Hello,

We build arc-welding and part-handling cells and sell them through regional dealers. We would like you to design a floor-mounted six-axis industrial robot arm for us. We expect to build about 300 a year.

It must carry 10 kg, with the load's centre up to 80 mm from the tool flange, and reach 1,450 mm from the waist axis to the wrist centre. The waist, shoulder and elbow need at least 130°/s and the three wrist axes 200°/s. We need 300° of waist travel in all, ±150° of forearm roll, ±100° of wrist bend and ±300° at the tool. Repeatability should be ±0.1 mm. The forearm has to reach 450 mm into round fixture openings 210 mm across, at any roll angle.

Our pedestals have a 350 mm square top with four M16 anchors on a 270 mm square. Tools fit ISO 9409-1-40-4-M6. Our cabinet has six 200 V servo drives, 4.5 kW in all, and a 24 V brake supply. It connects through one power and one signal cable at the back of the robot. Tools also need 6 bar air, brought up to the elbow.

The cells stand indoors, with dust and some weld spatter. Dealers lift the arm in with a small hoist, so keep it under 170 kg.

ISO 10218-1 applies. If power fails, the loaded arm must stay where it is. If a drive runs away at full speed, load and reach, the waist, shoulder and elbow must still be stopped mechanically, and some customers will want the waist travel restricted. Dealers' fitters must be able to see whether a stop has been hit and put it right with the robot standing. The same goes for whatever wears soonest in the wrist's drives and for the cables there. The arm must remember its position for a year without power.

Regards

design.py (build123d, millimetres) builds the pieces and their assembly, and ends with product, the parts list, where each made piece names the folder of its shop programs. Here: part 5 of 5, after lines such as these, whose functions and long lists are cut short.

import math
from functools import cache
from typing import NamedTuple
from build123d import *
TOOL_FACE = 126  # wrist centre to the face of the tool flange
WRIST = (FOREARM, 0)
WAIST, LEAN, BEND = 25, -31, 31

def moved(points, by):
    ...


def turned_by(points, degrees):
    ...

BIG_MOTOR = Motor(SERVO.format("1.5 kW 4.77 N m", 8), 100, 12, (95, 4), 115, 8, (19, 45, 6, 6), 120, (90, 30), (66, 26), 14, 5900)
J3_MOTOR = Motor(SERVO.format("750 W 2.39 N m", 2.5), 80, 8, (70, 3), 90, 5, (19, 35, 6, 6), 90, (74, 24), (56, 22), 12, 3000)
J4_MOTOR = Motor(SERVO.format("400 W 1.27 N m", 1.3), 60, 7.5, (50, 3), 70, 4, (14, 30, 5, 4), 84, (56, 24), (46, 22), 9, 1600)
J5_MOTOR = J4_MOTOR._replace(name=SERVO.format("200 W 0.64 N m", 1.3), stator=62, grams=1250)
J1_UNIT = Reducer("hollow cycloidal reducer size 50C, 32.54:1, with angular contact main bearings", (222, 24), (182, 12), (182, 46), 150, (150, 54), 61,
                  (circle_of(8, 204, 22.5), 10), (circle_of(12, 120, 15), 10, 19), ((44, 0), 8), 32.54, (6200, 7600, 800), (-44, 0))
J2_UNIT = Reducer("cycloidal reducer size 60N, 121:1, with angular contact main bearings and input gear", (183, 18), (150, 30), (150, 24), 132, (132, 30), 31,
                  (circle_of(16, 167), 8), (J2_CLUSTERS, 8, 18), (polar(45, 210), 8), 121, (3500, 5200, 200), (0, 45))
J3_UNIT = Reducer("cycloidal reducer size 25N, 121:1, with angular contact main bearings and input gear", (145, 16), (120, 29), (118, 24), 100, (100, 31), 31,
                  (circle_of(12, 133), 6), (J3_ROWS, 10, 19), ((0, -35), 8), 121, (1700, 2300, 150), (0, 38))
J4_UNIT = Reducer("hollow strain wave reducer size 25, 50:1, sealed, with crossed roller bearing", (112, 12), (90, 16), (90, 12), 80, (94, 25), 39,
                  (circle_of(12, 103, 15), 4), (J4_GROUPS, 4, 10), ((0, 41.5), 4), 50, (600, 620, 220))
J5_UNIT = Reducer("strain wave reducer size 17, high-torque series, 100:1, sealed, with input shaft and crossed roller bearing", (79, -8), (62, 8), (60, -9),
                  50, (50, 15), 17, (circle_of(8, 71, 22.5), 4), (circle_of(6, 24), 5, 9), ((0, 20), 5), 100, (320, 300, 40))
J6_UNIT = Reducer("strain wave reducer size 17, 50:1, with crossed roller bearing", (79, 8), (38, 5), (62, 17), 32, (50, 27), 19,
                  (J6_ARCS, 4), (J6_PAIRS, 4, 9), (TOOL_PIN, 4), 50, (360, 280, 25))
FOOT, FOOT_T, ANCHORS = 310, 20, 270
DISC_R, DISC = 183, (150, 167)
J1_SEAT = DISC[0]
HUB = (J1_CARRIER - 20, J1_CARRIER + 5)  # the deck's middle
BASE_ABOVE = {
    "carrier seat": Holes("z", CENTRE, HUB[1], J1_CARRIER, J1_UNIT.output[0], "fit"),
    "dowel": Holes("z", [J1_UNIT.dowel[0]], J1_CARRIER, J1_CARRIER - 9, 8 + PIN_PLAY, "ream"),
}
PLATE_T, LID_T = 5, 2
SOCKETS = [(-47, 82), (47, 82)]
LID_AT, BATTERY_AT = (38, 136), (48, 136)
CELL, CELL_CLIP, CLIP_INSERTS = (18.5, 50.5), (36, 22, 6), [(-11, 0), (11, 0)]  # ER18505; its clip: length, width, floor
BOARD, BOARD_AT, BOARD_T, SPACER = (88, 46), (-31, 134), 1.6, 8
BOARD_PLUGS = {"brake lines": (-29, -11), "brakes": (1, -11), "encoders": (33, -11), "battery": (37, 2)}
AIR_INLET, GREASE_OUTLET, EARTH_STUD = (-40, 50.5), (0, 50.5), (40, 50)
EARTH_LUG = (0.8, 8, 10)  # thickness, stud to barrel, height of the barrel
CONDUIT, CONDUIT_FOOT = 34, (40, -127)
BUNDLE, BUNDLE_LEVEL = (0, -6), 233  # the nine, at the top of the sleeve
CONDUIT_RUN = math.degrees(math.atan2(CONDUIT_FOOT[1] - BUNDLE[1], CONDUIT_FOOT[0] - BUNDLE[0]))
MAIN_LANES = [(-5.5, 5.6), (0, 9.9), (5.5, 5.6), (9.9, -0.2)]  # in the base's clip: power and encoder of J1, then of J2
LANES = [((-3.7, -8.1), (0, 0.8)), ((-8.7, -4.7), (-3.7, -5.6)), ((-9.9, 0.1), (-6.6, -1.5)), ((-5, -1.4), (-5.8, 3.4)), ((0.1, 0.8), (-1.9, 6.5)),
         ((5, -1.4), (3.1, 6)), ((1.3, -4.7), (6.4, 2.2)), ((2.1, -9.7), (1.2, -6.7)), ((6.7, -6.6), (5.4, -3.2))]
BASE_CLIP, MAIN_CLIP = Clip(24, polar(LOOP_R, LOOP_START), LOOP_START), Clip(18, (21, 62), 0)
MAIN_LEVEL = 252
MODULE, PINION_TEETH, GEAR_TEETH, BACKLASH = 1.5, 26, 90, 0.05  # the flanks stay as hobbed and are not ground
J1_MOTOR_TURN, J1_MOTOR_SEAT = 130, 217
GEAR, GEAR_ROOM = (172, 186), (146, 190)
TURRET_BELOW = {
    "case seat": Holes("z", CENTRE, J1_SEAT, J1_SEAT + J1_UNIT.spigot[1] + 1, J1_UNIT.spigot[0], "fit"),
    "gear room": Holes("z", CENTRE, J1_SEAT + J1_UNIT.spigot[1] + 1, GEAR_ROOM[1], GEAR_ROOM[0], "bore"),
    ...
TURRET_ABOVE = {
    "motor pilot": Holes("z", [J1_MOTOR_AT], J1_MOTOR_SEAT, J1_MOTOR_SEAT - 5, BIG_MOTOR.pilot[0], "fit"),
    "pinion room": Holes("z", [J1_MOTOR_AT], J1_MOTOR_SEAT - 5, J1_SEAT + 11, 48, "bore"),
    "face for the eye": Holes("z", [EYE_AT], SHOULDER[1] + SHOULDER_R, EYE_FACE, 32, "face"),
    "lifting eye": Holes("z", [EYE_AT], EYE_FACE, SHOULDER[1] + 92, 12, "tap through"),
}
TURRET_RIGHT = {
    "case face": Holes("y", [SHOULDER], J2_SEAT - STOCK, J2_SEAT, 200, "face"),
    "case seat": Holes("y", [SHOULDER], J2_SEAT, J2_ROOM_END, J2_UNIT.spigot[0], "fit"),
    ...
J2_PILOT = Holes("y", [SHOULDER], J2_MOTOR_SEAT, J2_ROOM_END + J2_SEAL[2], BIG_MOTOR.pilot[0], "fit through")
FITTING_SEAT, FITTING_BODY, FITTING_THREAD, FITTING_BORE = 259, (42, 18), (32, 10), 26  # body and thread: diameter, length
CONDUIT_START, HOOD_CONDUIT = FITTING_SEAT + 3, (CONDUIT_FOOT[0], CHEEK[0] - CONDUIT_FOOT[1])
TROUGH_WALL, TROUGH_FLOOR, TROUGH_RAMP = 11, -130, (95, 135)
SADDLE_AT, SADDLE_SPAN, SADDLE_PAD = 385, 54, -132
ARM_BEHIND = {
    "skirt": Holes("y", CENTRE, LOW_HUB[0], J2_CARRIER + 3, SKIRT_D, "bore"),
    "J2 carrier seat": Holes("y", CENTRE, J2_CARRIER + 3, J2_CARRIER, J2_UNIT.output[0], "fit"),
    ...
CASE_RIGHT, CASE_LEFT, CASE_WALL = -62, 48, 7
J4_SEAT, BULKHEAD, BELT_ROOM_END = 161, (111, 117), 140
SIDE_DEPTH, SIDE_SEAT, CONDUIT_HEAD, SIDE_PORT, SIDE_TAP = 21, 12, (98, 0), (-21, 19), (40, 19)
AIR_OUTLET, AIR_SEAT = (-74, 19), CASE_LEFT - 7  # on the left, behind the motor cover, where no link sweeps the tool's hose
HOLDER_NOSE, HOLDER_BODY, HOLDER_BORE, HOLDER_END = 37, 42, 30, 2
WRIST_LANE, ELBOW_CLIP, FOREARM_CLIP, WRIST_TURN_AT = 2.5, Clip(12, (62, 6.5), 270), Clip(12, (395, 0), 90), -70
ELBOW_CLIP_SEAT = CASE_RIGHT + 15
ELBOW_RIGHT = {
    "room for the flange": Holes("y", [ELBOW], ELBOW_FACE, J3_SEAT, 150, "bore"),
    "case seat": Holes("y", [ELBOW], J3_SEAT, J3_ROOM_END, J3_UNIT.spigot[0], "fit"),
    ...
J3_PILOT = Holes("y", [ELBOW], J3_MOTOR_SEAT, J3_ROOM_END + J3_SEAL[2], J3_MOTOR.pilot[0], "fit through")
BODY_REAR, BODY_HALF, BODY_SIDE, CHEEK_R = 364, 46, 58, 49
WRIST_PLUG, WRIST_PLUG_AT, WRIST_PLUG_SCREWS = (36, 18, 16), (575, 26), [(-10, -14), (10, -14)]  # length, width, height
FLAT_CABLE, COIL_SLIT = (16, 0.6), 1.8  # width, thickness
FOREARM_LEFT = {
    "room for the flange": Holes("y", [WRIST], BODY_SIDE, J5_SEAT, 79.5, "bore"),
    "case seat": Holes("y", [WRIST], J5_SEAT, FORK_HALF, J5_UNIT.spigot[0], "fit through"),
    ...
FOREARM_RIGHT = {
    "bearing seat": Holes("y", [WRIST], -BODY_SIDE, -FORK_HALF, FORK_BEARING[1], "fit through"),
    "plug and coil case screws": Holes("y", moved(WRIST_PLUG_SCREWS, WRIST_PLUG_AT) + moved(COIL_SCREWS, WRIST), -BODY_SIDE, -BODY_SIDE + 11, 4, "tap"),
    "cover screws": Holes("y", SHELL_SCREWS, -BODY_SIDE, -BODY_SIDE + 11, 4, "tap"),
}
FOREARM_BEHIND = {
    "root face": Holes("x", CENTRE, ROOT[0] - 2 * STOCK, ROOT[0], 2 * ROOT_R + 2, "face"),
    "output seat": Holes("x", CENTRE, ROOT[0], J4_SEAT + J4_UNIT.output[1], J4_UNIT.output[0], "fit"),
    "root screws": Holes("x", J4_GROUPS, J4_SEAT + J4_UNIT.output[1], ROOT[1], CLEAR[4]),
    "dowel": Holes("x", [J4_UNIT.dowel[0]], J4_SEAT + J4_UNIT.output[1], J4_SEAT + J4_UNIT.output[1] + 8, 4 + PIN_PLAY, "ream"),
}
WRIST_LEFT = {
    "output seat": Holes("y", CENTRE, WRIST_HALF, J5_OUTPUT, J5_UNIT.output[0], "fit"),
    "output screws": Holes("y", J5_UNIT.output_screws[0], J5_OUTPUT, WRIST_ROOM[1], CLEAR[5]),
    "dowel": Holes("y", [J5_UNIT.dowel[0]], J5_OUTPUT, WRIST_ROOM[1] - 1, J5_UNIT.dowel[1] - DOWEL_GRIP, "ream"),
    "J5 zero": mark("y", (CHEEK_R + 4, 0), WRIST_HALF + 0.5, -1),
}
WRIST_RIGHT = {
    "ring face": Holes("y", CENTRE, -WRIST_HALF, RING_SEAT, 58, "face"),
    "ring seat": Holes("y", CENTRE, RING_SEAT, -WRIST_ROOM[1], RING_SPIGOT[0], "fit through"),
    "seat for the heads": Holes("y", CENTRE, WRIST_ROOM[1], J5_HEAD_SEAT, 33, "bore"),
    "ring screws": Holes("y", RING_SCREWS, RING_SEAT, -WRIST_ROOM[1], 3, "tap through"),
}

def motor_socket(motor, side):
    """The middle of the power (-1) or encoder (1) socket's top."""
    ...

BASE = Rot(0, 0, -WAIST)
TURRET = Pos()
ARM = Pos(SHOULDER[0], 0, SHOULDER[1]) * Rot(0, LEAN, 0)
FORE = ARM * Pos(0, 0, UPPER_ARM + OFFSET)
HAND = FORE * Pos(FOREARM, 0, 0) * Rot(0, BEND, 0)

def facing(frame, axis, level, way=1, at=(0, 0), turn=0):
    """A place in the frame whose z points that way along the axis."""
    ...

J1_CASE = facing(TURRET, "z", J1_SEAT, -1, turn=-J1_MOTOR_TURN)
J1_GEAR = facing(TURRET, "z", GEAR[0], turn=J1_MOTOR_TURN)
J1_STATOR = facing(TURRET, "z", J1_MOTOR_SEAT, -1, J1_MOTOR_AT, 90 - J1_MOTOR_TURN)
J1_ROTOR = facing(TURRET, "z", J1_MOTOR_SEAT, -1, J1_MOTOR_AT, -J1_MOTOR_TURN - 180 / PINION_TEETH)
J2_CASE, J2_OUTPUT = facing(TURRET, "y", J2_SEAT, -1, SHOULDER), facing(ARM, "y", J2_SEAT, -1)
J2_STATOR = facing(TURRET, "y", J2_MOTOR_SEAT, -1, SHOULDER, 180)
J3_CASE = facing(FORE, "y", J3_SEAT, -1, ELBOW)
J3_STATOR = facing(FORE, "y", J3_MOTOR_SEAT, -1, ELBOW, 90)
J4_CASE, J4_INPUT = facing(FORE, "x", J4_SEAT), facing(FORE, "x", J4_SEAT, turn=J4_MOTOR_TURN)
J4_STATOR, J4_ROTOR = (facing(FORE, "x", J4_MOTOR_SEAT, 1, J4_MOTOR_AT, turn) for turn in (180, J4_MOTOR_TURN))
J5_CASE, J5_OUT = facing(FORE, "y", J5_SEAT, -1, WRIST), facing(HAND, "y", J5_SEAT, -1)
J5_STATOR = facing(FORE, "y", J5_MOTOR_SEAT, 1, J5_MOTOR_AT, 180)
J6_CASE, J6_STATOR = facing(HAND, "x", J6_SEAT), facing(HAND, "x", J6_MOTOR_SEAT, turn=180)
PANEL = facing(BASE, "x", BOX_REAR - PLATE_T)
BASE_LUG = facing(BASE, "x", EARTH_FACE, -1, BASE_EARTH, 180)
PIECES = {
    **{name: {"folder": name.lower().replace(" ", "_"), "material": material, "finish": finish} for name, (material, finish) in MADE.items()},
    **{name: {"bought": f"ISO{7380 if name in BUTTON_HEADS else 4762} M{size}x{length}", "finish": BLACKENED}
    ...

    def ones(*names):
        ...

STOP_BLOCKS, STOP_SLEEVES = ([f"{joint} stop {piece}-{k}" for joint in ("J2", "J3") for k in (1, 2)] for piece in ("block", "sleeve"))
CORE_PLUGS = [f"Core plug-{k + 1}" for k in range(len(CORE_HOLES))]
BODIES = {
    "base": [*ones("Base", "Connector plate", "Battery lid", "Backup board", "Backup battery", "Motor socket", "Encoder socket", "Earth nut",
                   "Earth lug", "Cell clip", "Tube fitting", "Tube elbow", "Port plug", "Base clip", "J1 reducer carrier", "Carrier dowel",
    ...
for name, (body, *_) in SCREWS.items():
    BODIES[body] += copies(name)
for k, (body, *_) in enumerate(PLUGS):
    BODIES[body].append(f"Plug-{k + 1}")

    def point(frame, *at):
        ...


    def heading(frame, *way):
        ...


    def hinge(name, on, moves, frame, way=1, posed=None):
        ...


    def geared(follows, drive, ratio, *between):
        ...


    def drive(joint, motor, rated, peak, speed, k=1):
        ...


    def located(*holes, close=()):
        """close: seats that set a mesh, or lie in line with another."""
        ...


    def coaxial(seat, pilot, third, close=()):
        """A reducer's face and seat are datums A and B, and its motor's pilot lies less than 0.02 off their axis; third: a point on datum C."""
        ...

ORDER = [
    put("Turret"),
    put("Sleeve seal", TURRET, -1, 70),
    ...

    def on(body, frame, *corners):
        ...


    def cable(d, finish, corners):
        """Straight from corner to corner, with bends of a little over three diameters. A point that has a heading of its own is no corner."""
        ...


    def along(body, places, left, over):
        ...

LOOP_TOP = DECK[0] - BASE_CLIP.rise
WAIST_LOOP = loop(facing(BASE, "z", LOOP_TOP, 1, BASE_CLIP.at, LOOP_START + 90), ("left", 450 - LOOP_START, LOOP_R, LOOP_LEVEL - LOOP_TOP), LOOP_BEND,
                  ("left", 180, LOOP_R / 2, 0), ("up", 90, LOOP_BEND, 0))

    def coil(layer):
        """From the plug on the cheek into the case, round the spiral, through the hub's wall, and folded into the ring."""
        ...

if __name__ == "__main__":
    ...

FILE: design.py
    def waist(start, lane, top):
        """From the connector plate to the clip under the deck, round the loop, and up the sleeve from its lane to its place at the top."""
        (y, z), (a, b) = start, turned_by([lane], WAIST)[0]
        return (on("base", PANEL, (y, z, 12 if start == AIR_INLET else 20), (y, z, 34), (0.75 * y - 5, LOOP_TOP - 6 - a, 72))
                + on("base", WAIST_LOOP[0], (-26, b, -a)) + along("base", WAIST_LOOP, b, -a)
                + along("turret", [facing(TURRET, "y", top[1], 1, (top[0], GEAR[0]), -90)], 0, 0))

    def main_lead(pin, lane, side, over, *corners):
        """Up the sleeve, through the clip beside the J1 motor, and on."""
        x, z, top = MAIN_CLIP.at[0] + side, MAIN_LEVEL + over, (lane[0], lane[1] + 3)
        return waist(pin, lane, top) + on("turret", TURRET, (*top, z), (x, MAIN_CLIP.at[1] - 16, z), *((x, y, z + rise) for y, rise in corners))

    def to_conduit(pin, lanes):
        """Up the sleeve, through the clip on the turret's floor and the cheek's window, and up into the conduit's fitting."""
        off, z = turned_by(lanes[1:], CONDUIT_RUN + 90), BUNDLE_LEVEL + lanes[1][1]
        top, foot = moved(off, BUNDLE)[0], moved(off, CONDUIT_FOOT)[0]
        return waist(pin, lanes[0], top) + on("turret", TURRET, (*top, z), (*foot, z), (*foot, CONDUIT_START + 4))

    def into_plug(body, frame, motor, side, d, run):
        """The last straight, along the motor into the angled plug on its socket."""
        r, across, level = motor_socket(motor, side)
        r, level = motor.side / 2 + max(motor.socket, d + 1) / 2, level + 0.1 * motor.side
        return on(body, frame, (r, across, level + run), (r, across, level))

    def from_conduit(a, b, *corners):
        return on("elbow", FORE, (CONDUIT_HEAD[0] + a, CONDUIT_END - 10, CONDUIT_HEAD[1] + b), *corners)

    def through_j4(left, over):
        y, z, level = left * WRIST_LANE, over * WRIST_LANE, ELBOW_CLIP_SEAT + ELBOW_CLIP.rise
        back = [(x, level - y, ELBOW_CLIP.at[1] + z) for x in (CONDUIT_HEAD[0] - 6 - y, WRIST_TURN_AT - y)]
        return (from_conduit(-6 - y, ELBOW_CLIP.at[1] + z - 4, *back, (WRIST_TURN_AT - y, y + 3, z))
                + on("forearm", FORE, (FOREARM_CLIP.at[0] + 17, y, z)))

    def board_lead(d, finish, plug_name, start, height):
        at = moved([BOARD_PLUGS[plug_name]], BOARD_AT)[0]
        return cable(d, finish, on("base", PANEL, start, (*start[:2], height), (*at, height), (*at, PLATE_T + SPACER + BOARD_T)))

    def cell_lead(finish, side):
        """From under the board, in a loop that lets the lid come well out."""
        (x, y), end = moved([BOARD_PLUGS["battery"]], BOARD_AT)[0], BATTERY_AT[0] + 21
        return cable(1.5, finish, on("base", PANEL, (x + side, y, PLATE_T + SPACER), (x + side, y, 1.5), (18, y - 10 - side, 1.5), (18, y - 10 - side, 46),
                                     (end, y - 4 - side, 46), (end, y - 4 - side, CELL_CLIP[2] + CELL[0] - 1)))

    POWER, SIGNAL, AIR, EARTH = "#e8731a plastic", "#2f8f46 plastic", "#2a6fd0 plastic", "#b7c72c plastic"
    CONDUIT_END = CASE_RIGHT - HOLDER_END - 2
    J1_SOCKETS = J1_MOTOR_SEAT - motor_socket(BIG_MOTOR, 1)[2] - 0.1 * BIG_MOTOR.side  # where their plugs are entered
    MOTOR_PINS, ENCODER_PINS = ([(y + 10 * k - 25, z - 8) for k in range(6)] for y, z in SOCKETS)

    # Rails; the cabinet's two-channel stop circuit cuts the six drives and the brakes' supply:
    # - motor phases, 200 V AC, a drive each, through the motor socket: J1 and J2 8.5 A (25 A peak) on 4 x 1.5 mm2 and the six 40 A contacts; J3 4.4 A
    #   (13 A) on 4 x 1 mm2 and two 10 A contacts a phase; J4 2.6 A (8 A), J5 1.6 A (5 A) and J6 1 A (3 A) on 4 x 0.5 mm2 and one 10 A contact a phase;
    #   the fourth core earths the motor's frame
    # - brakes, 24 V DC from a floating supply, 2.6 A in all: a common feed on two contacts of the motor socket, and six returns, each switched by its own
    #   relay and release button in the cabinet, on one contact each; then the backup board, and a pair in each motor's cable
    # - encoders, 5 V DC 0.15 A each, from their drives through the encoder socket, with a screened data pair each; their 0 V is apart from the brakes'
    # - position backup, 3.6 V 0.3 mA: battery, backup board, then a pair in each encoder's cable
    # - protective earth from the motor socket to the plate's earth screw and to the base's; air, 6 bar, from the base to the elbow
    # The spent grease of J1 leaves by a tube to the rear plate. The round leads are torsion cable for 360 degrees a metre. Across J5 the
    #   motor and brake of J6 have six tracks of 0.2 mm2 (300 V) in one flat cable, and its encoder six in a second, which is screened.
    # The conduit is corrugated polyamide. It is locked in the hood's fitting, under its saddle and in the elbow's holder, and bows out between them. From
    #   fitting to saddle it is 599 long, and needs 579 at most (J2 at 45); from there to the elbow it is 472 long, and needs 447 (J3 at -40).
    # The cables of J3 to J6 and the air tube run on inside the conduit, and are drawn only up to its two ends
    # In-line plugs part the wrist's leads in the elbow, and the board's outlets join the cables behind the sockets; neither is drawn
    CABLES = [
        {"d": CONDUIT, "finish": "black rubber", "through": [[body, point(frame, *at), heading(frame, *way)] for body, frame, at, way in (
            ("turret", TURRET, (*CONDUIT_FOOT, CONDUIT_START), (0, 0, 1)), ("turret", TURRET, (*CONDUIT_FOOT, FITTING_SEAT + FITTING_BODY[1]), (0, 0, 1)),
            ("turret", TURRET, (56, -147, 346), (0.4, -0.52, 0.76)), ("turret", TURRET, (89, -182, 389), (0.56, -0.39, 0.73)),
            ("upper arm", ARM, (-8, -193, 32), (0.64, 0.11, 0.76)), ("upper arm", ARM, (23, -168, 89), (0.17, 0.52, 0.84)),
            ("upper arm", ARM, (17, -148, 164), (-0.31, 0, 0.95)), ("upper arm", ARM, (-20, -149, 235), (-0.36, 0, 0.93)),
            ("upper arm", ARM, (-19, -148, 313), (0.38, 0, 0.92)), ("upper arm", ARM, (0, TROUGH_FLOOR - CONDUIT / 2, SADDLE_AT), (0, 0, 1)),
            ("upper arm", ARM, (-3, -152, 445), (-0.16, -0.12, 0.98)), ("upper arm", ARM, (2, -168, 505), (0.35, -0.26, 0.9)),
            ("upper arm", ARM, (38, -191, 553), (0.68, -0.5, 0.54)), ("elbow", FORE, (80, -210, -134), (0.47, -0.09, 0.88)),
            ("elbow", FORE, (97, -201, -67), (0.03, 0.38, 0.92)), ("elbow", FORE, (98, -151, -14), (0, 0.89, 0.45)),
            *(("elbow", FORE, (CONDUIT_HEAD[0], y, CONDUIT_HEAD[1]), (0, 1, 0)) for y in (CASE_RIGHT - SIDE_DEPTH, CONDUIT_END)))]},
        cable(9, POWER, main_lead(MOTOR_PINS[5], MAIN_LANES[0], -4.6, 0, (82, 0))
              + into_plug("turret", J1_STATOR, BIG_MOTOR, -1, 9, J1_SOCKETS - MAIN_LEVEL)),
        cable(5, SIGNAL, main_lead(ENCODER_PINS[5], MAIN_LANES[1], 0, 6.3, (77, 0))
              + into_plug("turret", J1_STATOR, BIG_MOTOR, 1, 5, J1_SOCKETS - MAIN_LEVEL - 6.3)),
        cable(9, POWER, main_lead(MOTOR_PINS[4], MAIN_LANES[2], 4.6, 0, (98, 0), (98, 68)) + on("turret", TURRET, (10, 13, 362))
              + into_plug("turret", J2_STATOR, BIG_MOTOR, 1, 9, 42)),
        cable(5, SIGNAL, main_lead(ENCODER_PINS[4], MAIN_LANES[3], 0, -6.3, (110, 0), (110, 90)) + on("turret", TURRET, (14, 32, 366), (72, 30, 408))
              + into_plug("turret", J2_STATOR, BIG_MOTOR, -1, 5, 30)),
        *[cable(d, POWER, to_conduit(pin, lanes)) for d, pin, lanes in zip((7, 5, 5, 5), MOTOR_PINS[3::-1], LANES)],
        *[cable(5, SIGNAL, to_conduit(pin, lanes)) for pin, lanes in zip(ENCODER_PINS, LANES[4:8])],
        cable(6, AIR, to_conduit(AIR_INLET, LANES[8])),
        cable(6, AIR, from_conduit(-2, 11, (96, -52, 11), (70, -50, 24), *((AIR_OUTLET[0], y, AIR_OUTLET[1]) for y in (-30, AIR_SEAT - 12)))),
        cable(7, POWER, from_conduit(0, -10, (98, -20, -10), (9.6, -8, -10)) + into_plug("elbow", J3_STATOR, J3_MOTOR, -1, 7, 56)),
        cable(5, SIGNAL, from_conduit(-8, -8, (90, -30, -8), (-9.6, -14, -4)) + into_plug("elbow", J3_STATOR, J3_MOTOR, 1, 5, 56)),
        cable(5, POWER, from_conduit(5, 9, (103, -52, 9), (90, -20, 20)) + into_plug("elbow", J4_STATOR, J4_MOTOR, -1, 5, 50)),
        cable(5, SIGNAL, from_conduit(8, 3, (104, -54, 3), (82, -20, 11)) + into_plug("elbow", J4_STATOR, J4_MOTOR, 1, 5, 40)),
        *[cable(5, finish, through_j4(1, side) + on("forearm", FORE, (436, 11, 7 * side)) + into_plug("forearm", J5_STATOR, J5_MOTOR, side, 5, 19))
          for finish, side in ((POWER, -1), (SIGNAL, 1))],
        *[cable(5, finish, through_j4(-1, side)
                + on("forearm", FORE, *((x, -BODY_SIDE - WRIST_PLUG[2] / 2 + 3 * side, WRIST_PLUG_AT[1] + 1.5)
                                        for x in (452, WRIST_PLUG_AT[0] - WRIST_PLUG[0] / 2))))
          for finish, side in ((POWER, -1), (SIGNAL, 1))],
        cable(FLAT_CABLE[1], POWER, coil(1)), cable(FLAT_CABLE[1], SIGNAL, coil(-1)),
        cable(6, "clear", on("base", PANEL, (*GREASE_OUTLET, 12), (*GREASE_OUTLET, 20)) + on("base", BASE, (-160, 0, HUB[0] - 6),
                (J1_UNIT.port[0] - 14, 0, HUB[0] - 6))),
        cable(4, EARTH, on("base", PANEL, (-22, 90, 20), (-22, 90, 40),
                           *((EARTH_STUD[0], EARTH_STUD[1] + EARTH_LUG[1], z) for z in (40, PLATE_T + EARTH_LUG[2])))),
        cable(4, EARTH, on("base", PANEL, (-28, 88, 20), (-28, 88, 48)) + on("base", BASE_LUG, *((0, EARTH_LUG[1], z) for z in (24, EARTH_LUG[2])))),
        board_lead(4, POWER, "brake lines", (-66, 92, 20), 40), board_lead(4, POWER, "brakes", (-46, 92, 20), 42),
        board_lead(3, SIGNAL, "encoders", (30, 92, 20), 40), cell_lead("#c0281e plastic", -1), cell_lead("black plastic", 1),
    ]

    product = {
        "name": "six-axis industrial robot arm",
        "yearly": 300,
        "pieces": PIECES,
        "bodies": BODIES,
        # Liquid gasket seals the three carrier faces, the J1 motor's flange and both sides of the J6 unit, and thread sealant the plugs and fittings;
        #   neither is drawn
        "joins": [
            ["Sleeve seal-1", "Turret-1", "press"], ["J2 input seal-1", "Turret-1", "press"], ["J3 input seal-1", "Elbow housing-1", "press"],
            ["Gear bearing inner ring-1", "Centre gear-1", "press"], ["Fork bearing inner ring-1", "Hollow ring-1", "press"],
            ["Carrier dowel-1", "J1 reducer carrier-1", "press"], ["Carrier dowel-2", "J2 reducer carrier-1", "press"],
            ["Carrier dowel-3", "J3 reducer carrier-1", "press"],
            ["Output dowel-1", "J4 reducer output-1", "press"], ["Wrist dowel-1", "Wrist body-1", "press"],
            ["Output dowel-2", "Tool flange-1", "press"], ["Stop dog-1", "Turret-1", "press"], ["J1 buffer-1", "Stop dog-1", "press"],
            ["Circlip-1", "Hollow ring-1", "snap"], *([f"Sleeve bush-{k}", "Cable sleeve-1", "press"] for k in (1, 2)),
            ["J6 plug-1", "J6 motor stator-1", "press"], *([name, "Upper arm-1", "press"] for name in CORE_PLUGS),
            *([sleeve, block, "press"] for sleeve, block in zip(STOP_SLEEVES, STOP_BLOCKS)),
            ["Flange cap-1", "Tool flange-1", "press"], ["Backup battery-1", "Cell clip-1", "clamp"],
        ],
        "joints": [
            hinge("J1", "base", "turret", J1_CASE, -1, WAIST), hinge("J1 gear", "turret", "J1 gear", J1_GEAR),
            hinge("J1 rotor", "turret", "J1 rotor", J1_ROTOR, -1),
            hinge("J2", "turret", "upper arm", J2_CASE, -1, LEAN), hinge("J2 rotor", "turret", "J2 rotor", J2_STATOR, -1),
            hinge("J3", "upper arm", "elbow", J3_CASE, -1, 0), hinge("J3 rotor", "elbow", "J3 rotor", J3_STATOR, -1),
            hinge("J4", "elbow", "forearm", J4_CASE, 1, 0), hinge("J4 input", "elbow", "J4 input", J4_INPUT), hinge("J4 rotor", "elbow", "J4 rotor", J4_ROTOR),
            hinge("J5", "forearm", "wrist", facing(FORE, "y", 0, 1, WRIST), 1, BEND), hinge("J5 input", "forearm", "J5 input", J5_CASE, -1),
            hinge("J5 rotor", "forearm", "J5 rotor", J5_STATOR),
            hinge("J6", "wrist", "flange", J6_CASE, 1, 0), hinge("J6 rotor", "wrist", "J6 rotor", J6_STATOR),
        ],
        "couples": [
            geared("J1 gear", "J1", -J1_UNIT.ratio, "J1 reducer input", "J1 reducer carrier"),
            {"follows": "J1 rotor", "drive": "J1 gear", "ratio": -GEAR_TEETH / PINION_TEETH, "between": ones("Pinion", "Centre gear")},
            geared("J2 rotor", "J2", J2_UNIT.ratio, "J2 reducer input", "J2 reducer carrier"),
            geared("J3 rotor", "J3", -J3_UNIT.ratio, "J3 reducer input", "J3 reducer carrier"),
            geared("J4 input", "J4", -J4_UNIT.ratio, "J4 reducer input", "J4 reducer output"),
            # Each belt is listed with the link that carries it, and is drawn at rest
            {"follows": "J4 rotor", "drive": "J4 input", "between": ["Motor pulley-1", "J4 pulley-1"], "belt": "J4 belt-1"},
            geared("J5 input", "J5", -J5_UNIT.ratio, "J5 reducer input", "J5 reducer output"),
            {"follows": "J5 rotor", "drive": "J5 input", "between": ["Motor pulley-2", "J5 pulley-1"], "belt": "J5 belt-1"},
            geared("J6 rotor", "J6", -J6_UNIT.ratio, "J6 reducer input", "J6 reducer output"),
        ],
        "drives": [drive("J1", "Main motor", 430, 1200, 150), drive("J2", "Main motor", 500, 1450, 148, 2), drive("J3", "J3 motor", 245, 610, 148),
                   drive("J4", "J4 motor", 39, 98, 225), drive("J5", "J5 motor", 31, 70, 225), drive("J6", "J6 motor", 11, 33, 360)],
        "tools": [{"on": "Tool flange-1", "at": point(HAND, TOOL_FACE, 0, 0), "payload_kg": 10}],  # its centre within 80 of the flange
        "cables": CABLES,
        "order": ORDER,
        "show": [
            {"move": {"J1": -85, "J2": 62, "J3": 12, "J5": 16}, "seconds": 1.4},
            {"move": {"J2": 76, "J3": 16, "J5": -2, "J6": 90}, "seconds": 0.7},
            {"move": {"J2": 45, "J3": -5, "J5": 50}, "seconds": 0.7},
            {"move": {"J1": 80, "J2": 70, "J3": -30, "J4": 90, "J5": -90, "J6": -270}, "seconds": 1.7},
            {"move": {"J1": 0, "J2": 0, "J3": 0, "J4": 0, "J5": 0, "J6": 0}, "seconds": 1.5},
        ],
        "tolerances": {
            "Base": located(BASE_ABOVE["carrier seat"], BASE_ABOVE["dowel"]),
            "Upper arm": located(*(ARM_BEHIND[name] for name in ("J2 carrier seat", "J2 dowel", "J3 carrier seat", "J3 dowel"))),
            "Turret": coaxial(TURRET_RIGHT["case seat"], J2_PILOT, (DISC_R - 10, 0, J1_SEAT),
                              close=[TURRET_BELOW["case seat"], TURRET_BELOW["bearing seat"], TURRET_ABOVE["motor pilot"]]),
            "Elbow housing": coaxial(ELBOW_RIGHT["case seat"], J3_PILOT, (J4_SEAT - J4_UNIT.spigot[1] / 2, J4_UNIT.spigot[0] / 2, 0)),
            "Forearm": located(FOREARM_BEHIND["output seat"], FOREARM_BEHIND["dowel"], close=[FOREARM_LEFT["case seat"], FOREARM_RIGHT["bearing seat"]]),
            "Wrist body": located(close=[WRIST_LEFT["output seat"], WRIST_LEFT["dowel"], WRIST_RIGHT["ring seat"]]),
        },
        "stands": False,
        "mounted": ["Base-1"],
        "spec": {"grams": 145000, "volts": 200, "watts": 4500, "mates": [["Tool flange-1", "PCD 40"], ["Base-1", f"holes {ANCHORS}"]]},
    }
